**Driverless low-lift pallet truck with short forks**

**Who needs it**
- Print shops move half pallets of paper between store, press and cutter by hand, all day, in aisles too tight to turn in.
- We are a young company. Pilot customers need the first five trucks five months after go, and we expect changes after each pilot.

**What it must carry**
- 650 kg. The load's centre is normally 300 mm from the fork heel, at worst 400 mm out and 100 mm off the middle.
- Half pallets, 800 x 600 mm, entered from the long side. Openings are 227.5 wide x 100 high, either side of a 145 mm block, and open to the floor. Fork tips must not stand out behind the pallet.
- Lift the pallet's feet at least 100 mm off the floor, in 7 s or less.
- Report the load's weight.

**How it must move**
- 0.8 m/s or more on long runs; sideways travel with a load.
- Concrete floors with 3 mm hollows and 5 mm bumps.

**Limits**
- At most 1,050 long, 620 wide and 1,000 mm high, all fittings included.
- At most 230 kg.
- People will grab its top: 200 N, any direction.

**Power**
- 24 V, 7 hours a charge. It docks by itself at 60 A chargers and is full within an hour.

**Safety and surroundings**
- ISO 3691-4, among people on foot.
- Must notice table edges and overhanging sheets, not only feet.
- Indoors, paper dust and film scraps; static must drain to the floor.

**Business**
- 60 trucks a year.
- Build cost under €16,000; tooling under €15,000 in all.
- We assemble, wire and test. Regional suppliers cast, forge, mould, print, machine, cut gears, weld, form sheet and plastics, coat, and make circuit boards.

# The design

**Wheels that fit inside a pallet**

The load decides the layout. A counterbalanced truck would leave the floor under the pallet free, but with 600 mm of fork in 1,050 mm its body is 450 long. The counterweight then has a lever of about 200 mm against 650 kg at more than 300 mm, so it needs about a tonne, and I have 230 kg. Legs outside the pallet would make the truck wider than 800. So the legs go into the openings, under the forks.

An ordinary pallet truck pushes its fork wheels down on rockers. I need sideways travel, so those wheels must steer, and a steered wheel on a rocker has no room in a 100 mm opening. I fix the legs to the chassis and let hollow forks rise over them. Each fork is 163 wide with its top at 85 mm. That leaves 22 mm beside the pallet's middle block, 42 mm outside and 15 mm above. The forks are 595 long, so the tips stay inside the pallet.

Mecanum wheels would also give sideways travel, but one small enough for the opening would carry nearly 5 kN on one or two thin rollers. I choose one driven, steered wheel under the body and a steered pair of plain 70 x 30 polyurethane rollers in each leg. All three turn ±100°. One traction drive also suits the cost aim.

The drive wheel stands 618 mm ahead of the leg rollers. With the load at 300 it takes 6.38 kN x 200/618 = 2.1 kN of it, 3.3 kN with the truck's own share. With the load 400 out and 100 off the middle, the near leg takes about 4.7 kN. The leg is two 8 mm bars, 63 high, with a 5 mm deck between them. At the first screw holes in their underside, 493 mm from the rollers, that gives about 200 MPa, or 290 if the bars had to carry it without the deck, so legs are S355.

The empty truck's centre of mass should lie about 110 mm behind the drive wheel. There the triangle on three supports is only 31 mm wide to each side, good for 60 N m, and a 200 N push at 905 mm is 181 N m. Two sprung castors, 390 apart, cure that. They must not lift the drive wheel, so each presses with only 160 N and 20 N/mm, and travels 4 down and 6 up.

**A drive wheel with the lift above it**

A vertical drive motor over the wheel would stand where the lift screw must go. The motor therefore lies inside the 200 x 70 wheel, with a 30:1 planetary reducer. Moving 850 kg at 0.5 m/s² takes 43 N m, and 2% rolling resistance another 17. The motor gives 2.4 x 30 x 0.9 = 65 N m; I rate it at 60. The reducer drives through six rubber-bushed pins, so it takes torque only, and two thin-section bearings carry the wheel.

The wheel hangs on a crossed roller bearing. A peak traction of 1.7 kN acts 0.24 m below it. With the wheel load that makes 1.7 + 2 x 0.41/0.085 + 0.44 x 3.3 = 12.8 kN, against 29.5 kN static.

Turning the laden wheel on the spot should take 3.3 kN x 0.8 x 20 mm = 53 N m. A 200 W servo through 30:1 and a 24:96 gear pair gives 0.64 x 30 x 4 x 0.85 = 65. For a leg the same sum, with a 7 mm lever, gives 13 N m with a centred load and 26 with the worst one. The 100 W leg servos, 105:1 through a belt inside the leg, are set to 14 and 28 N m. That is tight, so the software steers an uneven load only while rolling.

**Raising the forks**

Hydraulics would be compact, but I don't want oil beside paper. A 25 x 5 ball screw hangs from its top bearings, so the load only stretches it. Load and carriage weigh about 6.9 kN. A 400 W servo, 10:1 in all, can give 13 kN; I set its rating at 9 to spare belt and load cell. The load turns the screw back with at most 6.9 kN x 5 mm/2π = 5.5 N m, so an 8 N m brake sits on the screw itself, to catch the load if the belt breaks. A ring load cell on the nut weighs the load. The carriage rests on it through a rubber pad with 1.25 mm of float, so the screw doesn't guide.

Guiding is the work of four mast rollers, 330 mm apart in height. A centred load puts 6.38 kN x 418/330/2 = 4.0 kN on each. The worst load brings an estimated 6.8 kN, of 7.2 allowed. The side rollers see 6.38 x 100/330 = 1.9 kN, of 2.4.

**Flat plate first, tools last**

At 60 trucks a year, with pilots that will change things, I want no dies. The chassis is laser-cut plate round two sawn mast channels, located by tabs and welded. The steering and leg bearing seats are milled after welding, in one set-up, because weld distortion would tilt them. The forks are 5 mm duplex stainless with five folded flanges, and the carriage sides behind them are duplex too; the rest of the welded carriage is plain stainless plate. It stays bare, since pallets would scrape paint off.

Hubs, housings and turntables are turned. The gears are hobbed in 42CrMo4. The gear guard, scanner hood and sounder box are printed in PA12.

The cover is the one large moulding. An injection tool for it would eat the tooling budget, so it is vacuum-formed ABS. The scanner slot is too deep to form, so two shells meet inside it and are bonded.

**Eyes, current and cables**

A safety scanner looks out of the slot. It sees one low plane, so a 3D camera looks 45° down from an arch, whose top at 905 stays under the height limit. The arch is aluminium to save mass. At worst a 200 N push right over one post puts 66 N m into its bracket, 73 MPa through the screw holes. There is no rear scanner, so the safety controller holds forks-first and sideways travel to 0.3 m/s.

The battery is lithium iron phosphate, 25.6 V and 50 Ah. Drives, scanner, camera, controllers and bearings are bought. Static drains through the drive wheel's antistatic tyre.

The wheel's six cables rise through the hollow steering neck and twist over 0.6 m, loose in a conduit. The leg cables run inside the legs, and three carriage cables hang in a loop. Most others are tied to a rail on each side of the battery and a gutter below, clear of the battery's way out.

**Building and servicing it**

Leg modules go into the coated chassis first, then the steering motor, then the drive wheel as a bench-built unit from below. Castors follow. The carriage, with rollers shimmed to the measured mast, drops in from above with its screw. Lift head, scanner, electronics and battery come next, then arch and lid. The cover is last: six side screws free it, and after the strap the battery draws out forwards.

**Against the brief**

None of the changes asked for below is in the model yet, and all of them hold up its release.

- Payload: missed, for want of margin at the mast rollers. With the worst load the near fork carries 5.0 kN at 400 mm, 178 MPa in simple bending; I expect up to 215 at its lower edge. Plain stainless, proof 230, would be too thin for a jolt, so the forks are duplex, proof 450, which is 2.1 times the stress. The 6 mm carriage sides take the outer flange's push on at 215 x 5/6 = 179, so they are duplex too. The forks' bends, 6.5 inside on 5 mm sheet, have to be tried. The mast rollers, at 6.8 kN of 7.2, are still too thin for a jolt: they must be the next size up, and the channels and lid to suit have to be worked out.
- Pallet fit: met, with the gaps above. Whole Euro pallets would need longer forks.
- Lift: met; 130 mm of stroke less 15 of free travel is 115 mm, which leaves 15 for sag under load, in 130/25 = 5.2 s.
- Weighing: fitted, to be calibrated.
- Speed: met nose first, 1.0 m/s.
- Sideways travel: to be tested at the worst load, because of the leg steering.
- Floor: missed. The castors travel 4 down and 6 up, but a 5 mm bump under both, with the drive wheel in a 3 mm hollow, takes 3 x 718/618 + 5 = 8.5 and can unload that wheel, which also brakes. With 4 mm of tyre wear they need 7 x 718/618 + 5 = 13.1, so 15 up, on softer springs and smaller wheels, since their heads stand only 9 mm under the plates; the grip this leaves the drive wheel has to be worked out. The skid pads under the legs stand 10 mm up, and the same hollow and wear lower them by 7 x 475/618 = 5.4, so a 5 mm bump touches them. They and the heel covers' screw heads just ahead of them, 10.3 up, must be thinner, or less wear allowed, with the legs' sag under load counted in.
- Size: met as drawn; 931 long because the camera overhangs the nose by 18, 560 wide over the charging contacts and screw heads, 905 high. That leaves 30 on each side for the side scanners and cameras asked for below, which has to be checked.
- Mass: 200 kg estimated, to be weighed.
- Push of 200 N: to be tested; the castors give about 340 N m against 181, even when they trail inwards. With 15 up the truck leans some 4° before they stop it, which takes roughly 50 N m of that.
- Seven hours: to be tested as drawn, missed with the side scanners asked for below; 1,280 Wh allows 183 W on average, and I expect 180. Two more scanners of 4 W make it 188, so the battery must grow to about 55 Ah. A tenth more height would be 26 mm, which the strap and the stop button don't leave, so cells that fit the present case have to be found.
- Docking and charging: to be tested; the larger battery's 55 Ah at 60 A is 55 minutes before any taper, which leaves 5 for it.
- Overhanging objects: to be tested nose first; missed forks first and sideways, where nothing watches for them above the scanner's plane, and people beside or behind the load can be crushed unseen. For sideways travel, each side must have a safety scanner that looks under the raised load and a 3D camera, on only for its own direction. So low a scanner fits only in a front corner, where skirt, cover and lamp must make way. A full load of paper stands over a metre high, and with the legs it hides what is behind, so the software must allow forks-first travel only in stations closed to people and clear of overhangs, which the pilot customers still have to agree to.
- ISO 3691-4 and static: to be tested. A replacement tyre must be antistatic too.
- Paper dust and film scraps: to be tested. The wheel bearings are sealed and the leg belts covered, but film can wind round the rollers and castors, and a way to clear it has to be worked out.
- Five-month start: to be shown; only the two cover shells wait for forming tools, but delivery times for the parts bought to order have to be asked.
- Cost and tooling: not costed; both need suppliers' quotes before release. The single traction drive, cut plate, printed small parts and formed cover serve them; two more scanners and two more cameras weigh on the build cost.

design.py (build123d, millimetres) builds the pieces and their assembly, and ends with product, the parts list, where each made piece names the folder of its shop programs. Its other words: bodies: what moves as one, the first standing still; joins: how the copies of a body hold; joints: a tree, each at 0 in the pose drawn; stops: copies that meet at the end of a range; couples: gears, screws, belts and cables; rolls: how it runs on the floor; springs: their two ends; cables: drawn only; order: each copy with the way it comes from, and how far; show: about six seconds of the product at work; along: threaded on before the wire is fixed; carries: the load of its use; yearly: how many are made in a year; spec: the ratings, loads, sizes and flows of such a product; drives: what moves each axis; tools: tool points with their payload. Part 1 of 6:

FILE: design.py
"""Driverless low-lift pallet truck with short forks, 650 kg. x runs from the nose to the fork tips; left is -y."""
import functools
import math

from build123d import *


LENGTH, FORK_LENGTH, FORK_WIDE, FORK_GAP = 913, 595, 163, 189
HEEL = LENGTH - FORK_LENGTH
FORK_Y = (FORK_GAP + FORK_WIDE) / 2  # the forks enter the 227.5 x 100 openings (EN 13698-1) in the long side of a half pallet, 800 x 600
SPAN = FORK_Y + FORK_WIDE / 2  # half the width over the forks, the carriage and the arch
STROKE, PAYLOAD = 130, 650
LOAD_CENTRE = 300
SIDES = (-1, 1)

# Front cover
NOSE_R, CORNER_R, BROW_R, EDGE_R = 760, 40, 46, 9
COVER_HALF, COVER_BACK, COVER_LOW, DECK_TOP, COVER_WALL = 276.9, 152, 95, 605, 3.5
DRAFT = 1.2  # degrees on the cover's sides, top and slot
SLOT_LOW, SLOT_HIGH, SLOT_BACK, SLOT_R = 155, 196, 108, 14
COVER_JOINT, BOND_LINE = (SLOT_LOW + SLOT_HIGH) / 2, 0.2  # the slot is too deep to form, so two shells meet in it, bonded with acrylic and sanded flush
BAND_NOTCH = (90, 4, 9)  # in the lower edge, over the sounder: half width, height, radius
SCANNER_GAP = (18, 42, 138, 212)  # opening in the slot: front edge, half width, bottom, top
WINDOW_Z, WINDOW = 359, (74, 48, 20)  # width, height, corner radius
PANE_X, PANE_T = 7, 2
COVER_SCREW_X, COVER_SCREW_Z, COVER_HOLE = 142, (123, 335, 542), 5.5  # the holes let the cover grow with heat
PANEL_GAP = (95, 397, 517)  # notch for the control panel: front edge, bottom, top
DECK_FRONT, DECK_HALF, DECK_T, SEAM = 79, 259, 4, 0.5
STOP_X, AERIAL_X, AERIAL_Y = 130, 120, 130
DECK_SCREWS = [(x, s * 180) for s in SIDES for x in (96, 140)]

# Skirt, side plates and lid
SKIN_T, BODY_HALF, SKIRT_LOW, SKIRT_TOP, SKIRT_BACK = 4, 273, 18, 94, 136
SKIRT_SET, SKIRT_CORNER, SKIRT_FLAT = 3, 38, 6  # the flat lies between two rolled bends
CORNER_LIGHT, LIGHT_R = (210, 88, 80), 5  # where it starts on the nose, where it ends on the side, its lower edge
LIGHT_DEEP, LIGHT_SCREWS, LIGHT_LED = 11, [(54, 218), (81, 254)], (57.5, 254)
LED_STRIP, LED_INSET, LED_SHORT = (10, 2.2), 8, 12  # height and thickness; how far it lies inside the skirt's face, and stops short of the light's ends
NOSE_SCREW_Y, NOSE_SCREW_Z, SOUND_SLOTS, SOUND_WINDOW = 75, 87, (-50, -35, 35, 50), (40, 20)
SOUNDER_HALF, SOUNDER_LOW, SOUNDER_DEEP, SOUNDER_Z = 85, 70, 12, 82
CHARGE_X, CHARGE_Z, CHARGE_PITCH, CHARGE_HIGH, CHARGE_T = 106, 48, 42, 28, 6
POLE, PILOT, POLE_Z, POLE_T, POLE_PROUD, CHARGE_SUNK = (28, 8), (28, 4), 9.5, 2.5, 1, 3  # the screws lie beside the contacts and 4 below their faces
JOG_FRONT, JOG_BACK, JOG, BODY_BACK, BODY_TOP = 196, 220, 10, 249, 601
LID_T, LID_FRONT, LID_NECK = 3, 84, 230
LID_SCREWS = [(s * y, z) for s in SIDES for y in (100, 185) for z in (470, 582)]
PANEL_T, PANEL_SWITCH, PANEL_BUTTON = 4, (122, 488), (122, 440)
PANEL_SOCKET = (122, 410)  # 24 V from outside releases the wheel's brake, for towing
PANEL_SCREWS = [(144, 385), (144, 529)]  # under the cover's edge

# Chassis and mast
BASE_T, SHELF_T, SHELF_BACK, WHEEL_ROOM, SHELF_ROOM = 12, 8, 150, 107, 112
WHEEL_WINDOW = (60, 80, 126)  # in the inner leg plates, where the steered tyre comes nearest: width, bottom, top
TAB_PLAY, BAR_TONGUE, DECK_TAB, DECK_TABS, BRIDGE_TAB = 0.4, 20, 30, (480, 700), (14, 10)  # tabs and notches locate the plates for welding
BASE_TOP, SHELF_LOW = SKIRT_LOW + BASE_T, SKIRT_TOP - SHELF_T
MAST_FRONT, MAST_DEEP, MAST_WIDE, MAST_WALL, MAST_TOP = 170, 75, 30, 6, 594
MAST_BACK = MAST_FRONT + MAST_DEEP
WALL_T, BRIDGE_LOW, BRIDGE_T, BRIDGE_FRONT = 10, 249, 12, 38
WALL_X, BRIDGE_TOP = MAST_BACK - WALL_T, BRIDGE_LOW + BRIDGE_T
WALL_CABLES = (185, 278)
LEG_WAY, SHELF_WAY, BEAM_WAY, WALL_WAY, GROMMET_WALL = 9, 12, 24, 28, 1.2  # cable holes
LOOP_CABLES = [(-6, 0, 3), (0, 0, 4), (6, 0, 3)]  # place and diameter of the three cables that hang to the carriage
TOWER_Y, TOWER_T, TOWER_FRONT, TOWER_TOP = 56, 10, 146, 518
TOWER_TOP_HOLES, TOWER_FRONT_HOLES = (160, 222), (290, 480)
TOWER_CABLES = (186, 300)  # the wheel's conduit passes here, 6 clear of the lowered nut arm
BRACKET_LOW, BRACKET_T = 570, 8

# Legs
LEG_HALF, BAR_T, LEG_LOW, LEG_TOP, LEG_DECK_T, LEG_DECK_FRONT = 69, 8, 14, 77, 5, 160
LEG_IN, LEG_OUT = FORK_Y - LEG_HALF, FORK_Y + LEG_HALF
MAST_Y = LEG_OUT - BAR_T - MAST_WIDE
LEG_X = LENGTH - 95  # steering axis of a leg module
HEAD_T, HEAD_FRONT, HEAD_TAPER, HEAD_TIP = 12, -73, 12, (81, 27)  # the lowered fork may stand 6 off in any direction, for the tolerances of two weldments
HEAD_LOW = LEG_TOP - HEAD_T
GUARD_T, GUARD_HALF, GUARD_FRONT, SKID_X, SKID_LONG = 4, 78, -44, 376, 66
GUARD_NOSE, GUARD_KNEE, GUARD_TIP = (GUARD_FRONT - 12, 40), 20, (90, 34)
GUARD_HOLES, SKID_HOLES = (-32, 0), (-21, 21)
BELLY_T, BELLY_GAP, BELLY_HOLES = 1.5, 1, (425, 585, 745)  # two covers close each leg under its belt
HEEL_COVER_FRONT, HEEL_COVER_HOLE, BASE_COVER_HOLES = 164, 325, [(172, s * 50) for s in SIDES]
LEG_CABLE, TIP_SENSOR_Z, BUFFER_X, GUSSET = (200, 125), 32, (350, 700), (272, 160)

# Leg modules
ROLLER_D, ROLLER_WIDE, ROLLER_GAP, ROLLER_HUB, AXLE_D = 70, 30, 4, 48, 15
ROLLER_Y = (ROLLER_WIDE + ROLLER_GAP) / 2
TABLE_D, TABLE_LOW, TABLE_STEP, TABLE_POCKET = 108, 16, 44, (74, 68.2, 7)
LEG_BEARING, ROLLER_BEARING = (100, 116, 8), (15, 32, 9)  # thin section, four-point contact; 6002
TABLE_TOP, TABLE_CAP_T, TABLE_CAP_PCD, AXLE_SCREW_Y = HEAD_LOW + LEG_BEARING[2], 4, 86, 43
RETAINER_T, RETAINER_BORE, RETAINER_HOLES = 3, 111, [(s * 62, t * 22) for s in SIDES for t in SIDES]
BELT_PITCH, BELT_WIDE, BELT_LAND, GROOVE_DEEP, GROOVE_R, GROOVE_TIP_R = 5, 15, 0.57, 2.2, 1.6, 0.5  # HTD 5M
LEG_BELT, LIFT_BELT = (20, 70, 292), (20, 40, 80)  # teeth of the motor's pulley, the driven pulley and the belt
RING_FLANGE, RING_FACE, PULLEY_FLANGE, PULLEY_HUB, PULLEY_LONG = 1.5, 16, 2, 8, 28
RING_SEAT, RING_FLANGE_D = 101, 113.5  # the belt passes between the flange and the leg's bars
LEG_BELT_Z = TABLE_STEP + RING_FLANGE + RING_FACE / 2
MOTOR_PLATE_T, MOTOR_PLATE_SLOTS = 6, [(-31, 19), (-31, -34), (-4, -34)]
BELT_SLACK, BELT_TAKE_UP, JACK_Z = 9, 3, 97  # a leg motor slides aft until its belt passes the flange; a jack screw pushes it forward
BELT_WAY = (50, 26)  # notch in the base plate under the pulley: width, and how far it runs ahead of the pulley
LEG_CODE_RING, LEG_READER, LEG_READER_GAP = (100, 112, 10), (20, 32, 18), 0.75  # bore, outside, height; length, width, height
LEG_READER_HOLES, LEG_READER_DROP, LEG_READER_FLOOR = [(-67, s * 9) for s in SIDES], 30, 10  # it hangs from the leg's head, inside the belt's loop

# Servo gearmotors, with the flanges of gearbox sizes 42 and 60 and shafts ordered to length:
# frame, gearbox length, motor length, pilot, bolt circle, thread, shaft, shaft length
LEG_MOTOR = (42, 55, 95, 26, 34, 4, 10, 37)
STEER_MOTOR = (60, 80, 115, 40, 52, 5, 16, 43)
LIFT_MOTOR = (60, 62, 125, 40, 52, 5, 12, 54)

# Castors
CASTOR_X, CASTOR_Y, CASTOR_D, CASTOR_WIDE, CASTOR_TRAIL = 100, 195, 65, 30, 22
CASTOR_PLATE, CASTOR_PLATE_T, CASTOR_PITCH, CASTOR_ROOM = 80, 4, 58, 59
CASTOR_HOLES = [(s * CASTOR_PITCH / 2, t * CASTOR_PITCH / 2) for s in SIDES for t in SIDES]
CASTOR_BARREL, CASTOR_PLUNGER, CASTOR_DROOP, CASTOR_BUMP = (54, 60), 44, 4, 6  # travel into a hollow and over a bump; the spring's barrel stands up through the shelf
CASTOR_SPRING = (4.5, 36.5, 52)  # wire, outside, fitted length; 6.5 active coils, 60 free: 160 N as drawn and 20 N/mm

# Drive wheel; places are measured along its axle, from the middle of the tyre
STEER_X, TYRE_D, TYRE_WIDE, HUB_D, HUB_PCD, RIM_D, RIM_PCD = 200, 200, 70, 150, 137, 170, 160
AXLE_Z, TYRE_HALF = TYRE_D / 2, TYRE_WIDE / 2
WHEEL_BEARING, ROTOR_BEARING = (100, 125, 13), (15, 32, 9)  # thin section, sealed; 6002
STATOR_D, STATOR_AT, STATOR_LONG, ROTOR_BORE, ROTOR_D = 85, 5, 23, 51, 61.8
SPINDLE_FLANGE_D, SPINDLE_END, SPINDLE_PCD, LEAD_AT = 132, 50, 114, 43
LEAD_HOLE, LEAD_PITCH = 5.8, 7.5  # three phases and the Hall lead, each sealed in its own hole with silicone
FRONT_BEARING_AT, REAR_BEARING_AT, WAVE_GAP = -11, 44, 1.5
SHIELD_T, SHIELD_BOSS_D, BRAKE_AT, BRAKE_LONG, BRAKE_PCD, BRAKE_D = 5, 96, 57, 31.3, 72, 84
CHEEK_AT, YOKE_CHEEK_T, YOKE_T, YOKE_LOW, YOKE_HALF = SPINDLE_END + SHIELD_T, 15, 12, 206, 62
CABLE_PLATE_D, CABLE_PLATE_T, CABLE_PLATE_PITCH = 50, 2, 39
REDUCER_D, REDUCER_PCD, REDUCER_END, OUTPUT_PCD, OUTPUT_PILOT, FLANGE_T, WHEEL_RATIO = 80, 90, -70, 40, 25, 6, 30
NIP, SPINDLE_COAT = 0.6, 0.04  # the spindle ends this far inside the outer bearing; hard anodising adds this to its diameter
CUP_RING, DRIVE_DISC, BUSH, BUSH_PCD = (82, 14), (126, 8), (8, 16, 10), 100  # bore and depth of the cup's end; diameter and thickness; bore, outside and length
SHAFT_END_D, SHAFT_FRONT, SHAFT_STEP, SHAFT_BACK, KEY, KEY_AT = 14, -32, 76, 97, (5, 5, 16), (-23, 66)
DISC_T, ENCODER_PITCH, ENCODER_SHAFT, MAGNET_D = 3, 40, 8, 12  # the brake disc comes off over the magnet
DISC_AT = BRAKE_AT + BRAKE_LONG

# Steering
MODULE, GEAR_TEETH, PINION_TEETH, BACKLASH, GEAR_T, PINION_T, PINION_HUB = 2, 96, 24, 0.1, 14, 16, (30, 10)
GEAR_LOW, PINION_Y = YOKE_LOW + YOKE_T, MODULE * (GEAR_TEETH + PINION_TEETH) / 2
PINION_LOW, TOOTH_LEAD_IN, PINION_WASHER = GEAR_LOW - 1, 1.5, (6.6, 22, 2)
MESH_PLAY = 0.5  # round the steering motor's pilot, as round its screws: the mesh is set by shifting it
SLEW, SLEW_PCD, SLEW_SEAT, BRIDGE_BORE = (55, 120, 15), (65, 105), 2, 91
SLEW_LOW = BRIDGE_LOW + SLEW_SEAT - SLEW[2]
NECK_D, NECK_BORE, NECK_TOP, NECK_PLAY, CODE_RING_D, READER_HOLES = 40, 30, 281, 0.1, 81.5, [(58, -14), (58, 14)]
STEER_RANGE, STOP_R, STOP_ANGLE, STOP_PIN = 100, 78, 70, (10, 26)  # the stops meet 1.5 degrees past the range
SHROUD_R, SHROUD_T, SHROUD_LOW, SHROUD_SCREW_Y = 100, 3, 204, 76
# The wheel's six cables twist over 0.6 m, from a bush in the neck to a gland behind the electronics plate: 170 degrees a metre at full lock
CONDUIT_D, CONDUIT_BORE, CONDUIT_BEND, CONDUIT_Y, CONDUIT_LOW, CONDUIT_TOP = 21.2, 16.4, 30, -188, 270, 540  # NW 17
NECK_BUSH_Z, NECK_BUSH_T, GLAND_Z, GLAND_PLATE_T, CLIP_T, CLIP_REACH, CLIP_Z = 231, 8, 456, 4, 1.5, 18, 400
CONDUIT_X = WALL_X - CLIP_T - CONDUIT_D / 2
GLAND_X = CONDUIT_X - 2 * CONDUIT_BEND
# Phases U, V and W, Hall sensors, brake and encoder: diameter, place in the bush, radius and angle in the conduit
WHEEL_CABLES = [(5.5, (-9, -3), 3.5, 210), (5.5, (-2.5, 1), 3.5, 90), (5.5, (4, -2), 3.5, 330), (4, (9, -7), 5.8, 270), (4, (-8, 7), 5.8, 150), (4, (8, 7), 5.8, 30)]

# Fork carriage
FORK_T, FORK_BEND, FORK_TOP, FORK_LOW, FORK_TAPER, FORK_TIP, FORK_NOSE_LOW = 5, 6.5, 85, 20, 77, 70, 44
FORK_RELIEF = 1.5  # at the corners of the tip, filled by the weld
CARRIAGE_TOP, CARRIAGE_FRONT, CAP_T, CAP_SET, CAP_R = 448, 252, 12, 3, 3
BACK_T, SIDE_T, CHEEK_T, BEAM_T, BEAM_LOW, RIB_T, RIB_Y = 8, 6, 12, 8, 290, 12, 91
BACK_X, SIDE_Y, CHEEK_Y, HEEL_LOW = HEEL - BACK_T, SPAN - SIDE_T, SPAN - SIDE_T - CHEEK_T, FORK_TOP - FORK_T
CROOK_Z, HORN_BACK = 320, MAST_BACK - 3  # cheeks and nut arms reach into the mast below this height, then rise ahead of the lid's apron
LID_APRON = CROOK_Z + STROKE + 5  # lower than the cap of the lowered carriage, so no edge or slot meets a finger
HORN_ROOT, HORN_RIB = (308, 23), (52, 20, 252)  # height and radius of the cheek's slot; width, thickness and length of the rib that runs inside the mast
CAP_HOLES, BEAM_CABLES = [(282, y) for y in (-225, -80, 80, 225)], (282, 128)
GUIDE_X, GUIDE_Z, GUIDE_D, GUIDE_WIDE, GUIDE_PIN, GUIDE_PITCH = MAST_FRONT + MAST_DEEP / 2, (104, 434), 62.5, 20, 12, 20
GUIDE_SHIM = 2  # 0.5 to 4, chosen from the measured mast to leave 0.2 at each side roller
GUIDE_HOLES = [(s * GUIDE_PITCH / 2, t * GUIDE_PITCH / 2) for s in SIDES for t in SIDES]
ARM_Y, ARM_T, ARM_FRONT, ARM_LOW, ARM_TOP, NUT_PLATE_T = 44, 8, 158, 330, 385, 12
ARM_CABLES, SENSOR_CABLE = (BEAM_CABLES[0], 362), (298, 210)
LIMIT_GAP, LIMIT_NOTCH = 1.5, (24, 10)  # each sensor switches at its end of the stroke: on the arm's lower edge, and on the floor of a notch in its top
LIMITS = [(166, ARM_LOW), (192, ARM_TOP - LIMIT_NOTCH[1] + STROKE)]
SENSOR, SENSOR_PITCH, SENSOR_LENS = (32, 16, 10), 22, 8
REAR_CAMERA_Z, REAR_CAMERA_PITCH, PALLET_SENSOR = 390, 50, (FORK_Y, 130)

# Lift drive
LIFT_X, LEAD, SCREW_D, SCREW_LOW, SCREW_SHOULDER, JOURNAL_LONG = 200, 5, 25, 320, 512, 32
CELL_D, CELL_T, CELL_PCD, NUT_PCD, NUT_ANGLES = 84, 20, 73, 51, (0, 45, 135, 180, 225, 315)  # flange to DIN 69051-5
NUT_D, NUT_LONG, NUT_FLANGE_T, NUT_LOW = 40, 51, 10, SCREW_LOW + 4
NUT_PAD_T, SHOULDER_D, NUT_FLOAT = 8, 8, 1.25  # the carriage rests on the nut through a rubber pad, and may shift and tilt on it
CELL_LOW = NUT_LOW + NUT_FLANGE_T
NUT_PLATE_LOW = CELL_LOW + CELL_T + NUT_PAD_T
LIFT_PLATE_T, SCREW_BEARING, HOUSING_D, HOUSING_FLANGE, HOUSING_PCD, BEARING_CAP_T = 12, (20, 42, 12), 56, 84, 70, 8  # 7004-B, a pair back to back
LIFT_PLATE_TOP, HOUSING_TOP = TOWER_TOP + LIFT_PLATE_T, SCREW_SHOULDER + 2 * SCREW_BEARING[2]
LIFT_BRAKE_Z, LIFT_BRAKE_T, LIFT_BRAKE_PCD, BUFFER_T, BACKUP_T = SCREW_SHOULDER + JOURNAL_LONG, 19, 74, 3, 6
LIFT_PULLEY_Z = LIFT_BRAKE_Z + LIFT_BRAKE_T + 1
TENSION_T, TENSION_SLOTS = 8, [(0, 43), (-43, 34), (-43, -22)]  # the lift motor's plate, about the motor's axis

# Arch
POST_FRONT, POST_DEEP, POST_WIDE, POST_WALL, POST_R, POST_TOP, POST_SCREW_Z = 80, 60, 25, 3, 1, 793, 771
POST_X, POST_Y = POST_FRONT + POST_DEEP / 2, SPAN - POST_WIDE / 2
FOOT_T, FOOT_HOLES, POST_WAY = 8, [(88, 212), (123, 212), (153, 212), (153, 248)], (40, 14)
FOOT_LOW = BRACKET_LOW + BRACKET_T
LID_STANDOFF = BODY_TOP - LID_T - FOOT_LOW
ARCH_TOP, ARCH_R, FACE_T, FACE_R, CROWN_SKIN_T, STRIP_T = 905, 100, 3, 2, 2, 6
CROWN_SCREWS, CROWN_END_SCREW = [(y, 893) for y in (-156, -75, 75, 156)], (POST_Y, 803)
FASCIA_SCREWS, FASCIA_END_SCREW = [(-154, 874), (154, 874)], (225, 803)
BAR_Z, BAR, LED_BOARD, LED_BOARD_Z, LED_HOLES = 892, (116, 13), (142, 28), 887, [(-65, -9), (65, -9)]
PLUG_LOW, PLUG_TOP, PLUG_EAR, PLUG_WAYS, PLUG_PLAY = 760, 812, 218, (-10, 10), 0.4
PLUG_TIE_Z, PLUG_TIE_D = 799, 4.5  # a hole from the ear's face into each cable way
POD_HALF, POD_T, POD_KNEE, POD_NOSE, POD_CHIN, CAMERA_TILT = 28, 2, 27, 52, 41, 45
CAMERA_AT, CAMERA, CAMERA_HOLES = (4, 804), (64, 51.6, 68), [(3, -42), (3, -63)]
CAMERA_GLASS, CAMERA_LENS, CAMERA_EMITTERS = (56, 44), (-12, 18), [(u, s * 8) for u in (8, 20) for s in SIDES]
POD_TAIL, POD_TAB, POD_SCREW, CAMERA_AIM = 830, (24, 30), (39, 804), 3  # the cheeks run on to the rear fascia; a slot lets the camera be aimed

# Electrics
SCANNER_X, SCANNER_SIZE, SCANNER_PITCH, SCANNER_PLATE_T = 51, 78, 56, 6
SCANNER_PLATE_HOLES = [(x, s * 54) for s in SIDES for x in (32, 74)]
HOOD_T, HOOD_BACK, HOOD_HOLES = 3, 100, [(54, s * 54) for s in SIDES]
RACK_T, RACK_HALF, RACK_LOW, RACK_TOP = 5, 264, 208, 562
RACK_X = TOWER_FRONT - RACK_T
RACK_WAY, RACK_WAYS = (70, 26), [(s * 134, z) for s in SIDES for z in (300, 400, 500)]
TRAY_T, TRAY_HIGH, TRAY_HOLES = 3, 45, [(x, s * 85) for s in SIDES for x in (58, 120)]
BATTERY_PAD, PAD_GAP, SIDE_GAP = (36, 80, 4), 3, 3.7  # foam; the strap squeezes its pads by a quarter, the side pads only guide
BATTERY = (RACK_X - BRIDGE_FRONT - PAD_GAP, 228, 262)
BATTERY_TOP = BRIDGE_TOP + TRAY_T + BATTERY[2]
GRIP, GRIP_AT = (22, 50, 26), (80, 190)  # recesses in the battery's front
STRAP_T, STRAP_WIDE, STRAP_HOLES, STRAP_SCREW_Z = 4, 90, (-25, 25), (BRIDGE_LOW + BRIDGE_T / 2, 546)
EAR_T, EAR_REACH, SPOT, SPOT_PITCH, SPOT_EAR = 3, 6, (60, 38, 18), 72, 2.5
SPOT_TILT, SPOT_Z, SPOT_WEDGE = 6, WINDOW_Z + 2, (30, 3)  # the spot falls 3.4 m ahead; the wedge's height, and its thickness in the middle
SHELF_CABLES, REAR_CAMERA, TERMINALS, TERMINAL_HIGH = (60, -120), (60, 32, 30), (-80, 62, 92), 10
PLUG_LONG, SOCKET_DEEP, SWITCH_LONG, BUTTON_DEEP = 10, 6, 24, 40
RAIL_T, RAIL_Y, RAIL_FRONT, RAIL_Z, RAIL_HIGH, RAIL_HOLES = 2, 122, 28, 400, 268, [(138, s * 50) for s in SIDES]  # the harness is tied to a rail on each side of the battery
GUTTER_LOW, GUTTER_X, GUTTER_HALF, GUTTER_HOLES = 203, (24, 96, 114), 113, [(106, s * 102) for s in SIDES]  # and crosses in a gutter ahead of the ring gear
TIE_SLOT, TIE_PITCH = (8, 3), (18, 56)
# Units on the electronics plate: width, height and depth, and where each stands
BIG_DRIVE, BIG_DRIVES_AT = (36, 96, 62), [(-168, 498), (-206, 498)]
SMALL_DRIVE, SMALL_DRIVES_AT = (30, 96, 52), [(-244, 498), (-168, 366), (-206, 366)]
CONVERTER, CONVERTER_AT = (32, 96, 52), (-244, 366)
COMPUTER, COMPUTER_AT = (46, 110, 72), (174, 490)
SAFETY, SAFETY_AT = (68, 80, 66), (182, 356)
FUSE, FUSE_AT = (24, 56, 30), (234, 348)
BRANCH_FUSE, BRANCH_FUSE_AT = (30, 30, 30), (135, 235)
CONTACTOR, CONTACTORS_AT = (44, 44, 58), [(176, 250), (232, 250)]
BOARD, BOARD_AT, BOARD_T, BOARD_LIFT = (100, 72), (-204, 252), 1.6, 10
BOARD_HOLES = [(s * 45, t * 31) for s in SIDES for t in SIDES]

# Metric screws: pitch and clearance hole (ISO 273); head diameter, head height and key
PITCH = {3: 0.5, 4: 0.7, 5: 0.8, 6: 1, 8: 1.25}
CLEAR = {3: 3.4, 4: 4.5, 5: 5.5, 6: 6.6, 8: 9}
CAP_HEAD = {3: (5.5, 3, 2.5), 4: (7, 4, 3), 5: (8.5, 5, 4), 6: (10, 6, 5), 8: (13, 8, 6)}
BUTTON_HEAD = {3: (5.7, 1.65, 2), 4: (7.6, 2.2, 2.5), 5: (9.5, 2.75, 3)}
SUNK_HEAD, SUNK_KEY = 2.24, {3: 2, 4: 2.5, 5: 3, 6: 4}
KEYS = {10: (3, 1.2), 12: (4, 1.5), 14: (5, 2), 15: (5, 2), 16: (5, 2)}  # DIN 6885, by shaft: width, height above it
LEAD_IN, SLIP, KEY_PLAY = 0.5, 0.04, 0.3  # chamfer on seats and spigots; play on a spigot and over a key
PRESS, BEARING_FIT = 0.09, 0.012  # interference of rings and pins, and of a bearing's turning ring
EDGE_BREAK = 0.3  # on the open cut edges of forks, carriage, skirt, side plates, base plate, lid, crown faces and fascias

UP, DOWN, FORE, AFT, LEFT, RIGHT = (0, 0, 1), (0, 0, -1), (-1, 0, 0), (1, 0, 0), (0, -1, 0), (0, 1, 0)
STANDS, HANGS = (Align.CENTER, Align.CENTER, Align.MIN), (Align.CENTER, Align.CENTER, Align.MAX)


# ---------------------------------------------------------------- features

def sin(degrees):
    return math.sin(math.radians(degrees))


def cos(degrees):
    return math.cos(math.radians(degrees))


def tan(degrees):
    return math.tan(math.radians(degrees))


def circle_of(pcd, count, start=0):
    return [(pcd / 2 * cos(start + k * 360 / count), pcd / 2 * sin(start + k * 360 / count)) for k in range(count)]


def moved(points, dx, dy):
    return [(x + dx, y + dy) for x, y in points]


def about_x(half):
    """Half an outline, closed by its mirror image across the sketch's x axis."""
    return half + [(p[0], -p[1], *p[2:]) for p in reversed(half)]


def about_y(half):
    return half + [(-p[0], *p[1:]) for p in reversed(half)]


def seat(at, way):
    """The place of a screw or hole: z points out of the work."""
    return Location(Plane(at, z_dir=way))


def polygon(points):
    """A face through the points; a third number rounds that corner."""
    turn = sum(a[0] * b[1] - a[1] * b[0] for a, b in zip(points, points[1:] + points[:1]))
    with BuildSketch() as face:
        Polygon(*[p[:2] for p in (points if turn > 0 else points[::-1])], align=None)
        for p in points:
            if len(p) > 2:
                fillet(face.vertices().sort_by_distance((p[0], p[1], 0))[0], p[2])
    return face.sketch


def holes(points, d):
    with Locations(*points):
        Circle(d / 2, mode=Mode.SUBTRACT)


def chamfered(profile):
    """A turned profile of (radius, z), in which a third number chamfers that corner."""
    points = []
    for before, p, after in zip(profile[-1:] + profile[:-1], profile, profile[1:] + profile[:1]):
        for q in (before, after) if len(p) > 2 else ():
            share = p[2] / math.dist(p[:2], q[:2])
            points.append((p[0] + (q[0] - p[0]) * share, p[1] + (q[1] - p[1]) * share))
        points += [p] if len(p) == 2 else []
    return points


def turned(profile, mode=Mode.ADD):
    """Revolves a profile about z."""
    with BuildSketch(Plane.XZ) as section:
        add(polygon(chamfered(profile)))
    revolve(section.sketch, Axis.Z, mode=mode)


@functools.cache
def cutter(profile):
    with BuildPart() as tool:
        turned(list(profile))
    return tool.part


def tapped(places, size, deep):
    """Blind threads, with the tap drill three pitches deeper."""
    core, end = (size - PITCH[size]) / 2, deep + 3 * PITCH[size]
    tool = cutter(((0, 0), (size / 2, 0), (size / 2, -deep), (core, -deep), (core, -end), (0, -end - core / tan(59))))
    with Locations(*places):
        add(tool, mode=Mode.SUBTRACT)


def drilled(places, d, deep):
    with Locations(*places):
        Cylinder(d / 2, deep, align=HANGS, mode=Mode.SUBTRACT)


def countersunk(places, size, through):
    top, r = round(SUNK_HEAD * size + 0.04, 1) / 2, CLEAR[size] / 2
    tool = cutter(((0, 0), (top, 0), (r, r - top), (r, -through), (0, -through)))
    with Locations(*places):
        add(tool, mode=Mode.SUBTRACT)


def on_top(points, z):
    return [Pos(x, y, z) for x, y in points]


def beneath(points, z=0):
    return [seat((x, y, z), DOWN) for x, y in points]


def bent_section(line, thick, radius):
    """The section of a bent strip about its centre line; radius is the inside of each bend."""
    ways = [(Vector(b) - Vector(a)).normalized() for a, b in zip(line, line[1:])]
    sides = ([], [])
    for p, before, after in zip(line, ways[:1] + ways, ways + ways[-1:]):
        mitre = Vector(-before.Y - after.Y, before.X + after.X) * (thick / 2 / (1 + before.dot(after)))
        turn = before.cross(after).Z
        for side, sign in zip(sides, (1, -1)):
            bend = (radius + thick * (turn * sign < 0),) if abs(turn) > 1e-6 else ()
            side.append((p[0] + sign * mitre.X, p[1] + sign * mitre.Y, *bend))
    return polygon(sides[0] + sides[1][::-1])


def flange(a, b, thick, radius, angle, leg, reliefs=(0, 0)):
    """A flange bent down from the edge a-b of a sheet that lies left of it, top on z = 0; leg is its outline, along the edge and down from the bend."""
    way = Vector(b[0] - a[0], b[1] - a[1], 0)
    edge = Plane((a[0], a[1], -thick - radius), x_dir=way.cross(Vector(UP)), z_dir=-way)
    with BuildPart() as part:
        with BuildSketch(edge.offset(-reliefs[0])):
            Circle(radius + thick)
            Circle(radius, mode=Mode.SUBTRACT)
            far = 4 * (radius + thick)
            add(polygon([(0, 0), (far * sin(angle), far * cos(angle)), (0, far)]), mode=Mode.INTERSECT)
        extrude(amount=sum(reliefs) - way.length)
        out = edge.x_dir * sin(angle) + Vector(UP) * cos(angle)
        with BuildSketch(Plane(edge.origin + out * radius, x_dir=way, z_dir=out)):
            add(polygon([(p[0], -p[1], *p[2:]) for p in leg]))
        extrude(amount=thick)
    return part.part


def bent_line(corners, radius):
    """The points and directions at which a line through these corners starts, enters and leaves each bend, and ends."""
    corners = [Vector(p) for p in corners]
    ways = [(b - a).normalized() for a, b in zip(corners, corners[1:])]
    points = [(corners[0], ways[0])]
    for corner, before, after in zip(corners[1:], ways, ways[1:]):
        reach = radius * tan(before.get_angle(after) / 2)
        points += [(corner - before * reach, before), (corner + after * reach, after)]
    points.append((corners[-1], ways[-1]))
    return [(at, way) for k, (at, way) in enumerate(points) if k == 0 or (at - points[k - 1][0]).length > 1.5]


def belt_layout(small, large, teeth):
    """Centre distance, slant of the runs, and the angle of a groove on each pulley."""
    r1, r2 = (n * BELT_PITCH / (2 * math.pi) for n in (small, large))
    centres = teeth * BELT_PITCH / 2
    for _ in range(30):
        slant = math.asin((r2 - r1) / centres)
        centres = (teeth * BELT_PITCH - r1 * (math.pi - 2 * slant) - r2 * (math.pi + 2 * slant)) / (2 * math.cos(slant))
    lag = -centres * math.cos(slant) % BELT_PITCH
    return centres, slant, 90 + math.degrees(slant), 90 + math.degrees(slant - lag / r2)


def pulley_r(teeth):
    return teeth * BELT_PITCH / (2 * math.pi) - BELT_LAND


def belt_groove(teeth):
    """Half a groove on the x axis: its bottom, the middle and end of its round, the middle and end of its tip radius."""
    tip = pulley_r(teeth)
    centre, far, apart = Vector(tip - GROOVE_DEEP + GROOVE_R, 0), tip - GROOVE_TIP_R, GROOVE_R + GROOVE_TIP_R
    angle = math.degrees(math.acos((centre.X ** 2 + far ** 2 - apart ** 2) / (2 * centre.X * far)))
    out = Vector(cos(angle), sin(angle))
    flank = (out * far - centre).normalized()
    return [centre - (GROOVE_R, 0), centre + (flank - (1, 0)).normalized() * GROOVE_R, centre + flank * GROOVE_R, out * far + (out - flank).normalized() * GROOVE_TIP_R, out * tip]


def pulley_outline(teeth):
    bottom, _, flank, corner, rim = belt_groove(teeth)

    def point(p, groove, side=1):
        return Vector(p.X, side * p.Y).rotate(Axis.Z, 360 * groove / teeth)

    edges = []
    for k in range(teeth):
        edges += [Edge.make_three_point_arc(*[point(p, k, side) for p in (flank, corner, rim)]) for side in SIDES]
        edges += [Edge.make_three_point_arc(point(flank, k, -1), point(bottom, k), point(flank, k)),
                  Edge.make_three_point_arc(point(rim, k), point(Vector(pulley_r(teeth), 0), k + 0.5), point(rim, k + 1, -1))]
    face = Face(Wire(edges))
    return face if face.normal_at().Z > 0 else -face


def tip_r(teeth):
    return MODULE * (teeth / 2 + 1)


def gear_outline(teeth):
    """Involute teeth of 20 degrees, the first on the x axis."""
    pitch = MODULE * teeth / 2
    base, tip, root = pitch * cos(20), tip_r(teeth), pitch - 1.25 * MODULE

    def involute(r):
        angle = math.acos(min(base / r, 1))
        return math.tan(angle) - angle

    def point(r, tooth, flank):
        angle = 2 * math.pi * tooth / teeth + flank * ((math.pi * MODULE / 2 - BACKLASH) / (2 * pitch) + involute(pitch) - involute(r))
        return r * math.cos(angle), r * math.sin(angle)

    start, edges = max(base, root), []
    for k in range(teeth):
        edges += [Edge.make_three_point_arc(*[point(r, k, flank) for r in (start, pitch, tip)]) for flank in SIDES]
        edges += [Edge.make_line(point(tip, k, -1), point(tip, k, 1)), Edge.make_line(point(root, k, 1), point(root, k + 1, -1))]
        edges += [Edge.make_line(point(root, k, flank), point(start, k, flank)) for flank in SIDES if start > root]
    face = Face(Wire(edges))
    return face if face.normal_at().Z > 0 else -face


LEG_MOTOR_X = LEG_X - belt_layout(*LEG_BELT)[0]
LIFT_MOTOR_Y = -belt_layout(*LIFT_BELT)[0]


# ---------------------------------------------------------------- cover, deck and lights

def cover_half(x):
    return COVER_HALF - (COVER_BACK - x) * tan(DRAFT)


@functools.cache
def cover_body(inset, low, back):
    """The cover's outside, or with an inset the room in it."""
    pivot = Axis((NOSE_R, 0, 0), UP)
    with BuildPart() as brow:
        top = DECK_TOP - inset
        with BuildSketch(Plane(pivot.position, x_dir=(cos(30), -sin(30), 0), z_dir=(-sin(30), -cos(30), 0))):
            add(polygon([(inset - 1 - NOSE_R, 0), (2 * COVER_BACK - NOSE_R, 0), (2 * COVER_BACK - NOSE_R, top + COVER_BACK * tan(DRAFT)),
                         (inset - 1 - NOSE_R, top - COVER_BACK * tan(DRAFT), BROW_R - inset)]))
        revolve(axis=pivot, revolution_arc=60)
    with BuildPart() as body:
        with BuildSketch(Plane.XY.offset(low)) as plan:
            with Locations((NOSE_R, 0)):
                Circle(NOSE_R - inset)
            add(polygon(about_x([(-5, cover_half(-5) - inset), (back, cover_half(back) - inset)])), mode=Mode.INTERSECT)
            fillet([v for v in plan.vertices() if v.X < back - 1 and abs(v.Y) > 1], CORNER_R - inset)
        extrude(amount=DECK_TOP)
        add(brow.part, mode=Mode.INTERSECT)
        walls = [f for f in body.faces() if abs(f.normal_at().Z) < 1e-6 and f.center().X < back - 1]
        fillet([e for f in walls for e in f.edges() if min(v.Z for v in e.vertices()) > SLOT_HIGH], EDGE_R - inset)
        with BuildSketch(Plane.XZ):
            end, rise = SLOT_BACK + inset, SLOT_BACK * tan(DRAFT)
            add(polygon([(-5, SLOT_LOW - inset), (end, SLOT_LOW - inset + rise, SLOT_R + inset), (end, SLOT_HIGH + inset - rise, SLOT_R + inset), (-5, SLOT_HIGH + inset)]))
        extrude(amount=2 * COVER_HALF, both=True, mode=Mode.SUBTRACT)
        fillet(body.edges(Select.NEW), EDGE_R - inset)
    return body.part


COVER_SCREWS = [seat((COVER_SCREW_X, s * (cover_half(COVER_SCREW_X) + 0.1), z), (0, s, 0)) for s in SIDES for z in COVER_SCREW_Z]


@functools.cache
def cover_shell():
    front, half, low, high = SCANNER_GAP
    with BuildPart() as cover:
        add(cover_body(0, COVER_LOW, COVER_BACK))
        add(cover_body(COVER_WALL, COVER_LOW - 20, COVER_BACK + 10), mode=Mode.SUBTRACT)
        with Locations((front, -half, low)):
            Box(COVER_BACK, 2 * half, high - low, align=Align.MIN, mode=Mode.SUBTRACT)
        drilled([place * Pos(0, 0, 1) for place in COVER_SCREWS], COVER_HOLE, 2 * COVER_WALL)
    return cover.part


def make_front_cover():
    with BuildPart() as cover:
        add(cover_shell())
        split(bisect_by=Plane.XY.offset(COVER_JOINT))
        with BuildSketch(Plane.YZ.offset(-1)):
            with Locations((0, WINDOW_Z)):
                RectangleRounded(*WINDOW)
        extrude(amount=3 * COVER_WALL, mode=Mode.SUBTRACT)
        for x, y0, y1, z0, z1 in ((DECK_FRONT - SEAM, -DECK_HALF - SEAM, DECK_HALF + SEAM, DECK_TOP - 15, DECK_TOP + 5), (PANEL_GAP[0], BODY_HALF - 10, BODY_HALF + 10, *PANEL_GAP[1:])):
            with Locations((x, y0, z0)):
                Box(COVER_BACK, y1 - y0, z1 - z0, align=Align.MIN, mode=Mode.SUBTRACT)
    return cover.part


def make_bumper_band():
    half, high, r = BAND_NOTCH
    with BuildPart() as band:
        add(cover_shell())
        split(bisect_by=Plane.XY.offset(COVER_JOINT - BOND_LINE), keep=Keep.BOTTOM)
        with BuildSketch(Plane.YZ.offset(-1)):
            with Locations((0, COVER_LOW + high - r)):
                SlotOverall(2 * half, 2 * r)
        extrude(amount=5 * COVER_WALL, mode=Mode.SUBTRACT)
    return band.part


def make_window_bezel():
    """Its flange follows the inside of the cover; z runs into the truck."""
    wide, high, r = WINDOW
    with BuildPart() as bezel:
        with BuildSketch(Plane.XY.offset(COVER_WALL)):
            RectangleRounded(wide + 16, high + 16, r + 8)
        extrude(amount=5.5)
        with Locations(Location((0, 0, NOSE_R), (90, 0, 0))):
            Cylinder(NOSE_R - COVER_WALL - 0.1, 2 * high, mode=Mode.INTERSECT)
        with BuildSketch(Plane.XY.offset(2)):
            RectangleRounded(wide - 0.6, high - 0.6, r - 0.3)
        extrude(amount=4)
        with BuildSketch():
            RectangleRounded(wide - 7, high - 7, r - 3.5)
        extrude(amount=10, mode=Mode.SUBTRACT)
        with BuildSketch(Plane.XY.offset(PANE_X)):  # rebate for the pane
            RectangleRounded(wide + 2.4, high + 2.4, r + 1.2)
        extrude(amount=3, mode=Mode.SUBTRACT)
    return bezel.part


def make_window_pane():
    with BuildPart() as pane:
        with BuildSketch():
            RectangleRounded(WINDOW[0] + 2, WINDOW[1] + 2, WINDOW[2] + 1)
        extrude(amount=PANE_T)
    return pane.part


AERIALS = [(AERIAL_X, s * AERIAL_Y) for s in SIDES]


def make_top_deck():
    inner, rear = SPAN - POST_WIDE - SEAM, POST_FRONT + POST_DEEP + SEAM
    with BuildPart() as deck:
        with BuildSketch():
            add(polygon(about_x([(DECK_FRONT, inner), (rear, inner), (rear, DECK_HALF), (COVER_BACK, DECK_HALF)])))
            holes([(STOP_X, 0)], 22.3)  # IEC 60947-5-1 button hole
            holes(AERIALS, 10.5)
            holes(DECK_SCREWS, CLEAR[4])
        extrude(amount=DECK_T)
    return deck.part


def skirt_plan(inset, back):
    """The plan inside the skirt's outer face, up to x = back."""
    big, small = NOSE_R - SKIRT_SET - inset, SKIRT_CORNER - inset
    half = BODY_HALF - inset
    sweep = math.degrees(math.asin((half - small) / math.hypot(big - small, SKIRT_FLAT)) - math.atan2(SKIRT_FLAT, big - small))
    x0, y0 = NOSE_R - big * cos(sweep), big * sin(sweep)
    x1, y1 = x0 + SKIRT_FLAT * sin(sweep), y0 + SKIRT_FLAT * cos(sweep)
    x2 = x1 + small * cos(sweep)
    with BuildSketch() as plan:
        with BuildLine():
            ThreePointArc((x0, -y0), (NOSE_R - big, 0), (x0, y0))
            for s in SIDES:
                Line((x0, s * y0), (x1, s * y1))
                RadiusArc((x1, s * y1), (x2, s * half), s * small)
            Polyline((x2, half), (back, half), (back, -half), (x2, -half))
        make_face()
    face = plan.face()
    return face if face.normal_at().Z > 0 else -face


def on_nose(y, z, inset=0):
    """A place on the skirt's nose, z square to it and outward, y up."""
    angle = math.degrees(math.asin(y / NOSE_R))
    r = NOSE_R - SKIRT_SET - inset
    return Location(Plane((NOSE_R - r * cos(angle), r * sin(angle), z), x_dir=(-sin(angle), -cos(angle), 0), z_dir=(-cos(angle), sin(angle), 0)))


def corner_zone(side, play=0):
    """The part of the plan that a corner light takes."""
    start, end, _ = CORNER_LIGHT
    outer, inner = (on_nose(start + play, 0, inset).position for inset in (-10, 30))
    corners = [(outer.X, outer.Y), (inner.X, inner.Y), (end - play, BODY_HALF - 30), (end - play, BODY_HALF + 10), (outer.X, BODY_HALF + 10)]
    return polygon([(x, side * y) for x, y in corners])


def led_plan(side, play=0):
    inner, outer = (LED_INSET + s * (LED_STRIP[1] / 2 + play) for s in (1, -1))
    with BuildSketch() as plan:
        add(skirt_plan(outer, SKIRT_BACK))
        add(skirt_plan(inner, SKIRT_BACK + 1), mode=Mode.SUBTRACT)
        add(corner_zone(side, LED_SHORT - 5 * play), mode=Mode.INTERSECT)
    return plan.sketch


def make_corner_light(side):
    low = CORNER_LIGHT[2] + 0.3 - SKIRT_TOP
    with BuildPart() as light:
        for z, high, outer, inner in ((low, -low, 1, LIGHT_DEEP - 0.3), (0, 3, 5, 25)):  # the lens, then its flange
            with BuildSketch(Plane.XY.offset(z)):
                add(skirt_plan(outer, SKIRT_BACK))
                add(skirt_plan(inner, SKIRT_BACK + 1), mode=Mode.SUBTRACT)
                add(corner_zone(side, 0.4), mode=Mode.INTERSECT)
            extrude(amount=high)
        fillet(light.edges().filter_by(GeomType.LINE).group_by(Axis.Z)[0].filter_by(lambda e: abs(e.length - LIGHT_DEEP + 1.3) < 0.05), LIGHT_R)
        drilled(on_top([(x, side * y) for x, y in LIGHT_SCREWS], 3), CLEAR[4], 3)
        with BuildSketch(Plane.XY.offset(-LED_STRIP[0])):  # slot for the LED strip and its lead
            add(led_plan(side, 0.1))
        extrude(amount=LED_STRIP[0] + 3, mode=Mode.SUBTRACT)
        drilled([Pos(LIGHT_LED[0], side * LIGHT_LED[1], 3)], 4.2, 3)
    return light.part


def make_left_corner_light():
    return make_corner_light(-1)


def make_right_corner_light():
    return make_corner_light(1)


NOSE_SCREWS = [on_nose(s * NOSE_SCREW_Y, NOSE_SCREW_Z) for s in SIDES]


def make_sounder_box():
    with BuildPart() as box:
        with BuildSketch(Plane.XY.offset(SOUNDER_LOW)):
            add(skirt_plan(SKIN_T, SKIRT_BACK))
            add(skirt_plan(SKIN_T + SOUNDER_DEEP, SKIRT_BACK + 1), mode=Mode.SUBTRACT)
            Rectangle(SKIRT_BACK, 2 * SOUNDER_HALF, mode=Mode.INTERSECT)
        extrude(amount=SKIRT_TOP - SEAM - SOUNDER_LOW)
        with Locations(on_nose(0, SOUNDER_Z, SKIN_T)):  # sound chamber behind the slots
            Box(2 * max(SOUND_SLOTS) + 10, 19, 18, mode=Mode.SUBTRACT)
            Cylinder(3, 2 * SOUNDER_DEEP + 2, mode=Mode.SUBTRACT)
        drilled(NOSE_SCREWS, 5, SKIN_T + 8)
    return box.part


# ---------------------------------------------------------------- chassis

def make_skirt():
    with BuildPart() as skirt:
        with BuildSketch(Plane.XY.offset(SKIRT_LOW)):
            add(skirt_plan(0, SKIRT_BACK))
            add(skirt_plan(SKIN_T, SKIRT_BACK + 1), mode=Mode.SUBTRACT)
        extrude(amount=SKIRT_TOP - SKIRT_LOW)
        with BuildSketch(Plane.XY.offset(CORNER_LIGHT[2])):
            add([corner_zone(s) for s in SIDES])
        extrude(amount=SKIRT_TOP, mode=Mode.SUBTRACT)
        fillet([e for e in skirt.edges().filter_by(GeomType.LINE) if abs(e.center().Z - CORNER_LIGHT[2]) < 0.01 and abs(e.length - SKIN_T) < 0.05], LIGHT_R)
        with Locations(on_nose(0, SKIRT_TOP)):
            Box(SOUND_WINDOW[0], 2 * SOUND_WINDOW[1], 3 * SKIN_T, mode=Mode.SUBTRACT)
        with BuildSketch(*[Plane(on_nose(y, SKIRT_TOP)) for y in SOUND_SLOTS]):
            SlotOverall(32, 7, rotation=90)
        extrude(amount=1.5 * SKIN_T, both=True, mode=Mode.SUBTRACT)
        drilled([place * Pos(0, 0, 1) for place in NOSE_SCREWS], CLEAR[4], 2 * SKIN_T)
        with Locations((CHARGE_X, BODY_HALF, CHARGE_Z)):  # for the charging plate's terminals
            Box(28, 3 * SKIN_T, 23, mode=Mode.SUBTRACT)
        drilled([seat((CHARGE_X + s * CHARGE_PITCH / 2, BODY_HALF, CHARGE_Z), RIGHT) for s in SIDES], 4, SKIN_T)
    return skirt.part


def make_side_plate(side):
    mid = BODY_HALF - SKIN_T / 2
    with BuildPart() as plate:
        with BuildSketch(Plane.XY.offset(SKIRT_LOW)):
            line = [(SKIRT_BACK, mid), (JOG_FRONT, mid), (JOG_BACK, mid - JOG), (BODY_BACK, mid - JOG)]
            add(bent_section([(x, side * y) for x, y in line], SKIN_T, SKIN_T))
        extrude(amount=BODY_TOP - SKIRT_LOW)
        fillet(plate.edges().filter_by(Axis.Y).group_by(Axis.X)[-1], 6)
        drilled([seat((COVER_SCREW_X, side * BODY_HALF, z), (0, side, 0)) for z in COVER_SCREW_Z], 4, SKIN_T)
        if side > 0:
            countersunk([seat((x, BODY_HALF, z), RIGHT) for x, z in PANEL_SCREWS], 4, SKIN_T)
        for low, high in [(MAST_TOP, DECK_TOP)] + [PANEL_GAP[1:]] * (side > 0):  # notches under the cover's top corner and for the control panel
            with Locations((SKIRT_BACK, side * mid, low)):
                Box(COVER_BACK + SEAM - SKIRT_BACK, 2 * SKIN_T, high - low, align=(Align.MIN, Align.CENTER, Align.MIN), mode=Mode.SUBTRACT)
    return plate.part


def make_left_side_plate():
    return make_side_plate(-1)


def make_right_side_plate():
    return make_side_plate(1)

def make_control_panel():
    front, back, low, high = PANEL_GAP[0] - 6, COVER_BACK + 16, PANEL_SCREWS[0][1] - 8, PANEL_SCREWS[1][1] + 8
    with BuildPart() as panel:
        with BuildSketch():
            add(polygon([(front, low, 4), (back, low, 4), (back, high, 4), (front, high, 4)]))
            holes([PANEL_SWITCH, PANEL_BUTTON], 22.3)  # IEC 60947-5-1 button holes
            holes([PANEL_SOCKET], 12.3)
            holes(PANEL_SCREWS, 4)
        extrude(amount=PANEL_T)
    return panel.part


def make_lid():
    """Top on z = 0; its apron closes the mast behind, from side plate to side plate."""
    wide, narrow, bend = BODY_HALF - SKIN_T - SEAM, BODY_HALF - SKIN_T - JOG - SEAM, MAST_BACK - LID_T
    apron = BODY_TOP - 2 * LID_T - LID_APRON
    with BuildPart() as lid:
        with BuildSketch():
            add(polygon(about_x([(LID_FRONT, LID_NECK, 5), (COVER_BACK + SEAM, LID_NECK), (COVER_BACK + SEAM, wide), (JOG_FRONT - 1, wide), (JOG_BACK - 1, narrow), (bend, narrow)])))
            holes([(STOP_X, 0)], 44)
            holes(AERIALS, 10.5)
            holes(DECK_SCREWS, CLEAR[4])
        extrude(amount=-LID_T)
        add(flange((bend, -narrow), (bend, narrow), LID_T, LID_T, 90, [(0, 0), (2 * narrow, 0), (2 * narrow, apron, 3), (0, apron, 3)]))
        countersunk([seat((MAST_BACK + LID_T, y, z - BODY_TOP), AFT) for y, z in LID_SCREWS], 4, LID_T)
    return lid.part


def wheel_room(r):
    with Locations((STEER_X + r, 0)):
        SlotCenterToCenter(2 * r, 2 * r, mode=Mode.SUBTRACT)


def box_outline(x0, x1, y0, y1):
    return polygon([(x0, y0), (x1, y0), (x1, y1), (x0, y1)])


def make_base_plate():
    inner = BODY_HALF - SKIN_T
    with BuildPart() as plate:
        with BuildSketch():
            add(skirt_plan(SKIN_T, JOG_FRONT - 4))
            add(polygon(about_x([(JOG_FRONT - 4, inner), (JOG_BACK - 4, inner - JOG), (MAST_BACK, inner - JOG)])))
            wheel_room(WHEEL_ROOM)
            holes([(CASTOR_X, s * CASTOR_Y) for s in SIDES], 2 * CASTOR_ROOM)
            holes([p for s in SIDES for p in moved(BASE_COVER_HOLES, 0, s * FORK_Y)], 4)
            with Locations(*[(MAST_BACK, s * FORK_Y) for s in SIDES]):
                SlotOverall(2 * (MAST_BACK - LEG_MOTOR_X + BELT_WAY[1]), BELT_WAY[0], mode=Mode.SUBTRACT)
            for near, far in ((0, LEG_IN + BAR_T), (LEG_OUT - BAR_T, LEG_OUT + TAB_PLAY)):
                add([box_outline(MAST_BACK - BAR_TONGUE, MAST_BACK, s * near, s * far) for s in SIDES], mode=Mode.SUBTRACT)
        extrude(amount=BASE_T)
    return plate.part


def make_front_shelf():
    with BuildSketch() as lights:
        add([corner_zone(s) for s in SIDES])
        add(skirt_plan(LIGHT_DEEP, SHELF_BACK), mode=Mode.SUBTRACT)
    with BuildSketch() as box:
        Rectangle(SHELF_BACK, 2 * SOUNDER_HALF + 2)
        add(skirt_plan(SKIN_T + SOUNDER_DEEP + SEAM, SHELF_BACK), mode=Mode.SUBTRACT)
    with BuildPart() as shelf:
        with BuildSketch():
            add(skirt_plan(SKIN_T, SHELF_BACK))
            wheel_room(SHELF_ROOM)
            add(lights.sketch, mode=Mode.SUBTRACT)
            add(box.sketch, mode=Mode.SUBTRACT)
            holes([p for s in SIDES for p in moved(CASTOR_HOLES, CASTOR_X, s * CASTOR_Y)], 8)
            holes([(CASTOR_X, s * CASTOR_Y) for s in SIDES], CASTOR_BARREL[0] + 1)
            holes(SCANNER_PLATE_HOLES, 5)
            holes([SHELF_CABLES], SHELF_WAY)
            holes([(x, s * y) for s in SIDES for x, y in LIGHT_SCREWS], 4)
        extrude(amount=SHELF_T)
    return shelf.part


def leg_bar(front, rise, window=None):
    """A side of a leg, drawn in x and z; rise is the outline from its top edge round to its front."""
    end, tongue = LEG_X + HEAD_TAPER, MAST_BACK - BAR_TONGUE
    with BuildPart() as bar:
        with BuildSketch():
            add(polygon([(front, BASE_TOP), (tongue, BASE_TOP), (tongue, SKIRT_LOW), (MAST_BACK, SKIRT_LOW), (MAST_BACK, LEG_LOW), (end, LEG_LOW), (end, HEAD_LOW),
                         (LEG_X + HEAD_FRONT, HEAD_LOW), (LEG_X + HEAD_FRONT, LEG_TOP), *rise]))
            with Locations(*[(x, LEG_TOP) for x in DECK_TABS]):
                Rectangle(DECK_TAB + TAB_PLAY, 2 * LEG_DECK_T, mode=Mode.SUBTRACT)
            if window:
                wide, low, high = window
                with Locations((STEER_X, (low + high) / 2)):
                    RectangleRounded(wide, high - low, 10, mode=Mode.SUBTRACT)
        extrude(amount=BAR_T)
        tapped([seat((x, LEG_LOW, BAR_T / 2), LEFT) for x in [HEEL_COVER_HOLE, *BELLY_HOLES] + [SKID_X + u for u in SKID_HOLES] + [LEG_X + u for u in GUARD_HOLES]], 4, 10)
    return bar.part


def make_inner_leg_plate():
    """The shelf rests on its ledge, and its tab stands in the bridge."""
    front, back, low = STEER_X - 31, STEER_X + 31, GEAR_LOW - 42  # window for the steering pinion
    tab, top, ledge = SHELF_BACK + BRIDGE_TAB[0], BRIDGE_LOW + BRIDGE_TAB[1], SHELF_BACK - 10
    return leg_bar(ledge, [(GUSSET[0], LEG_TOP, 20), (MAST_BACK, GUSSET[1], 30), (MAST_BACK, BRIDGE_LOW), (back, BRIDGE_LOW), (back, low, 10), (front, low, 10), (front, BRIDGE_LOW),
                           (tab, BRIDGE_LOW), (tab, top), (SHELF_BACK, top), (SHELF_BACK, SHELF_LOW), (ledge, SHELF_LOW)], WHEEL_WINDOW)


def make_outer_leg_bar():
    return leg_bar(MAST_FRONT, [(MAST_FRONT, LEG_TOP)])
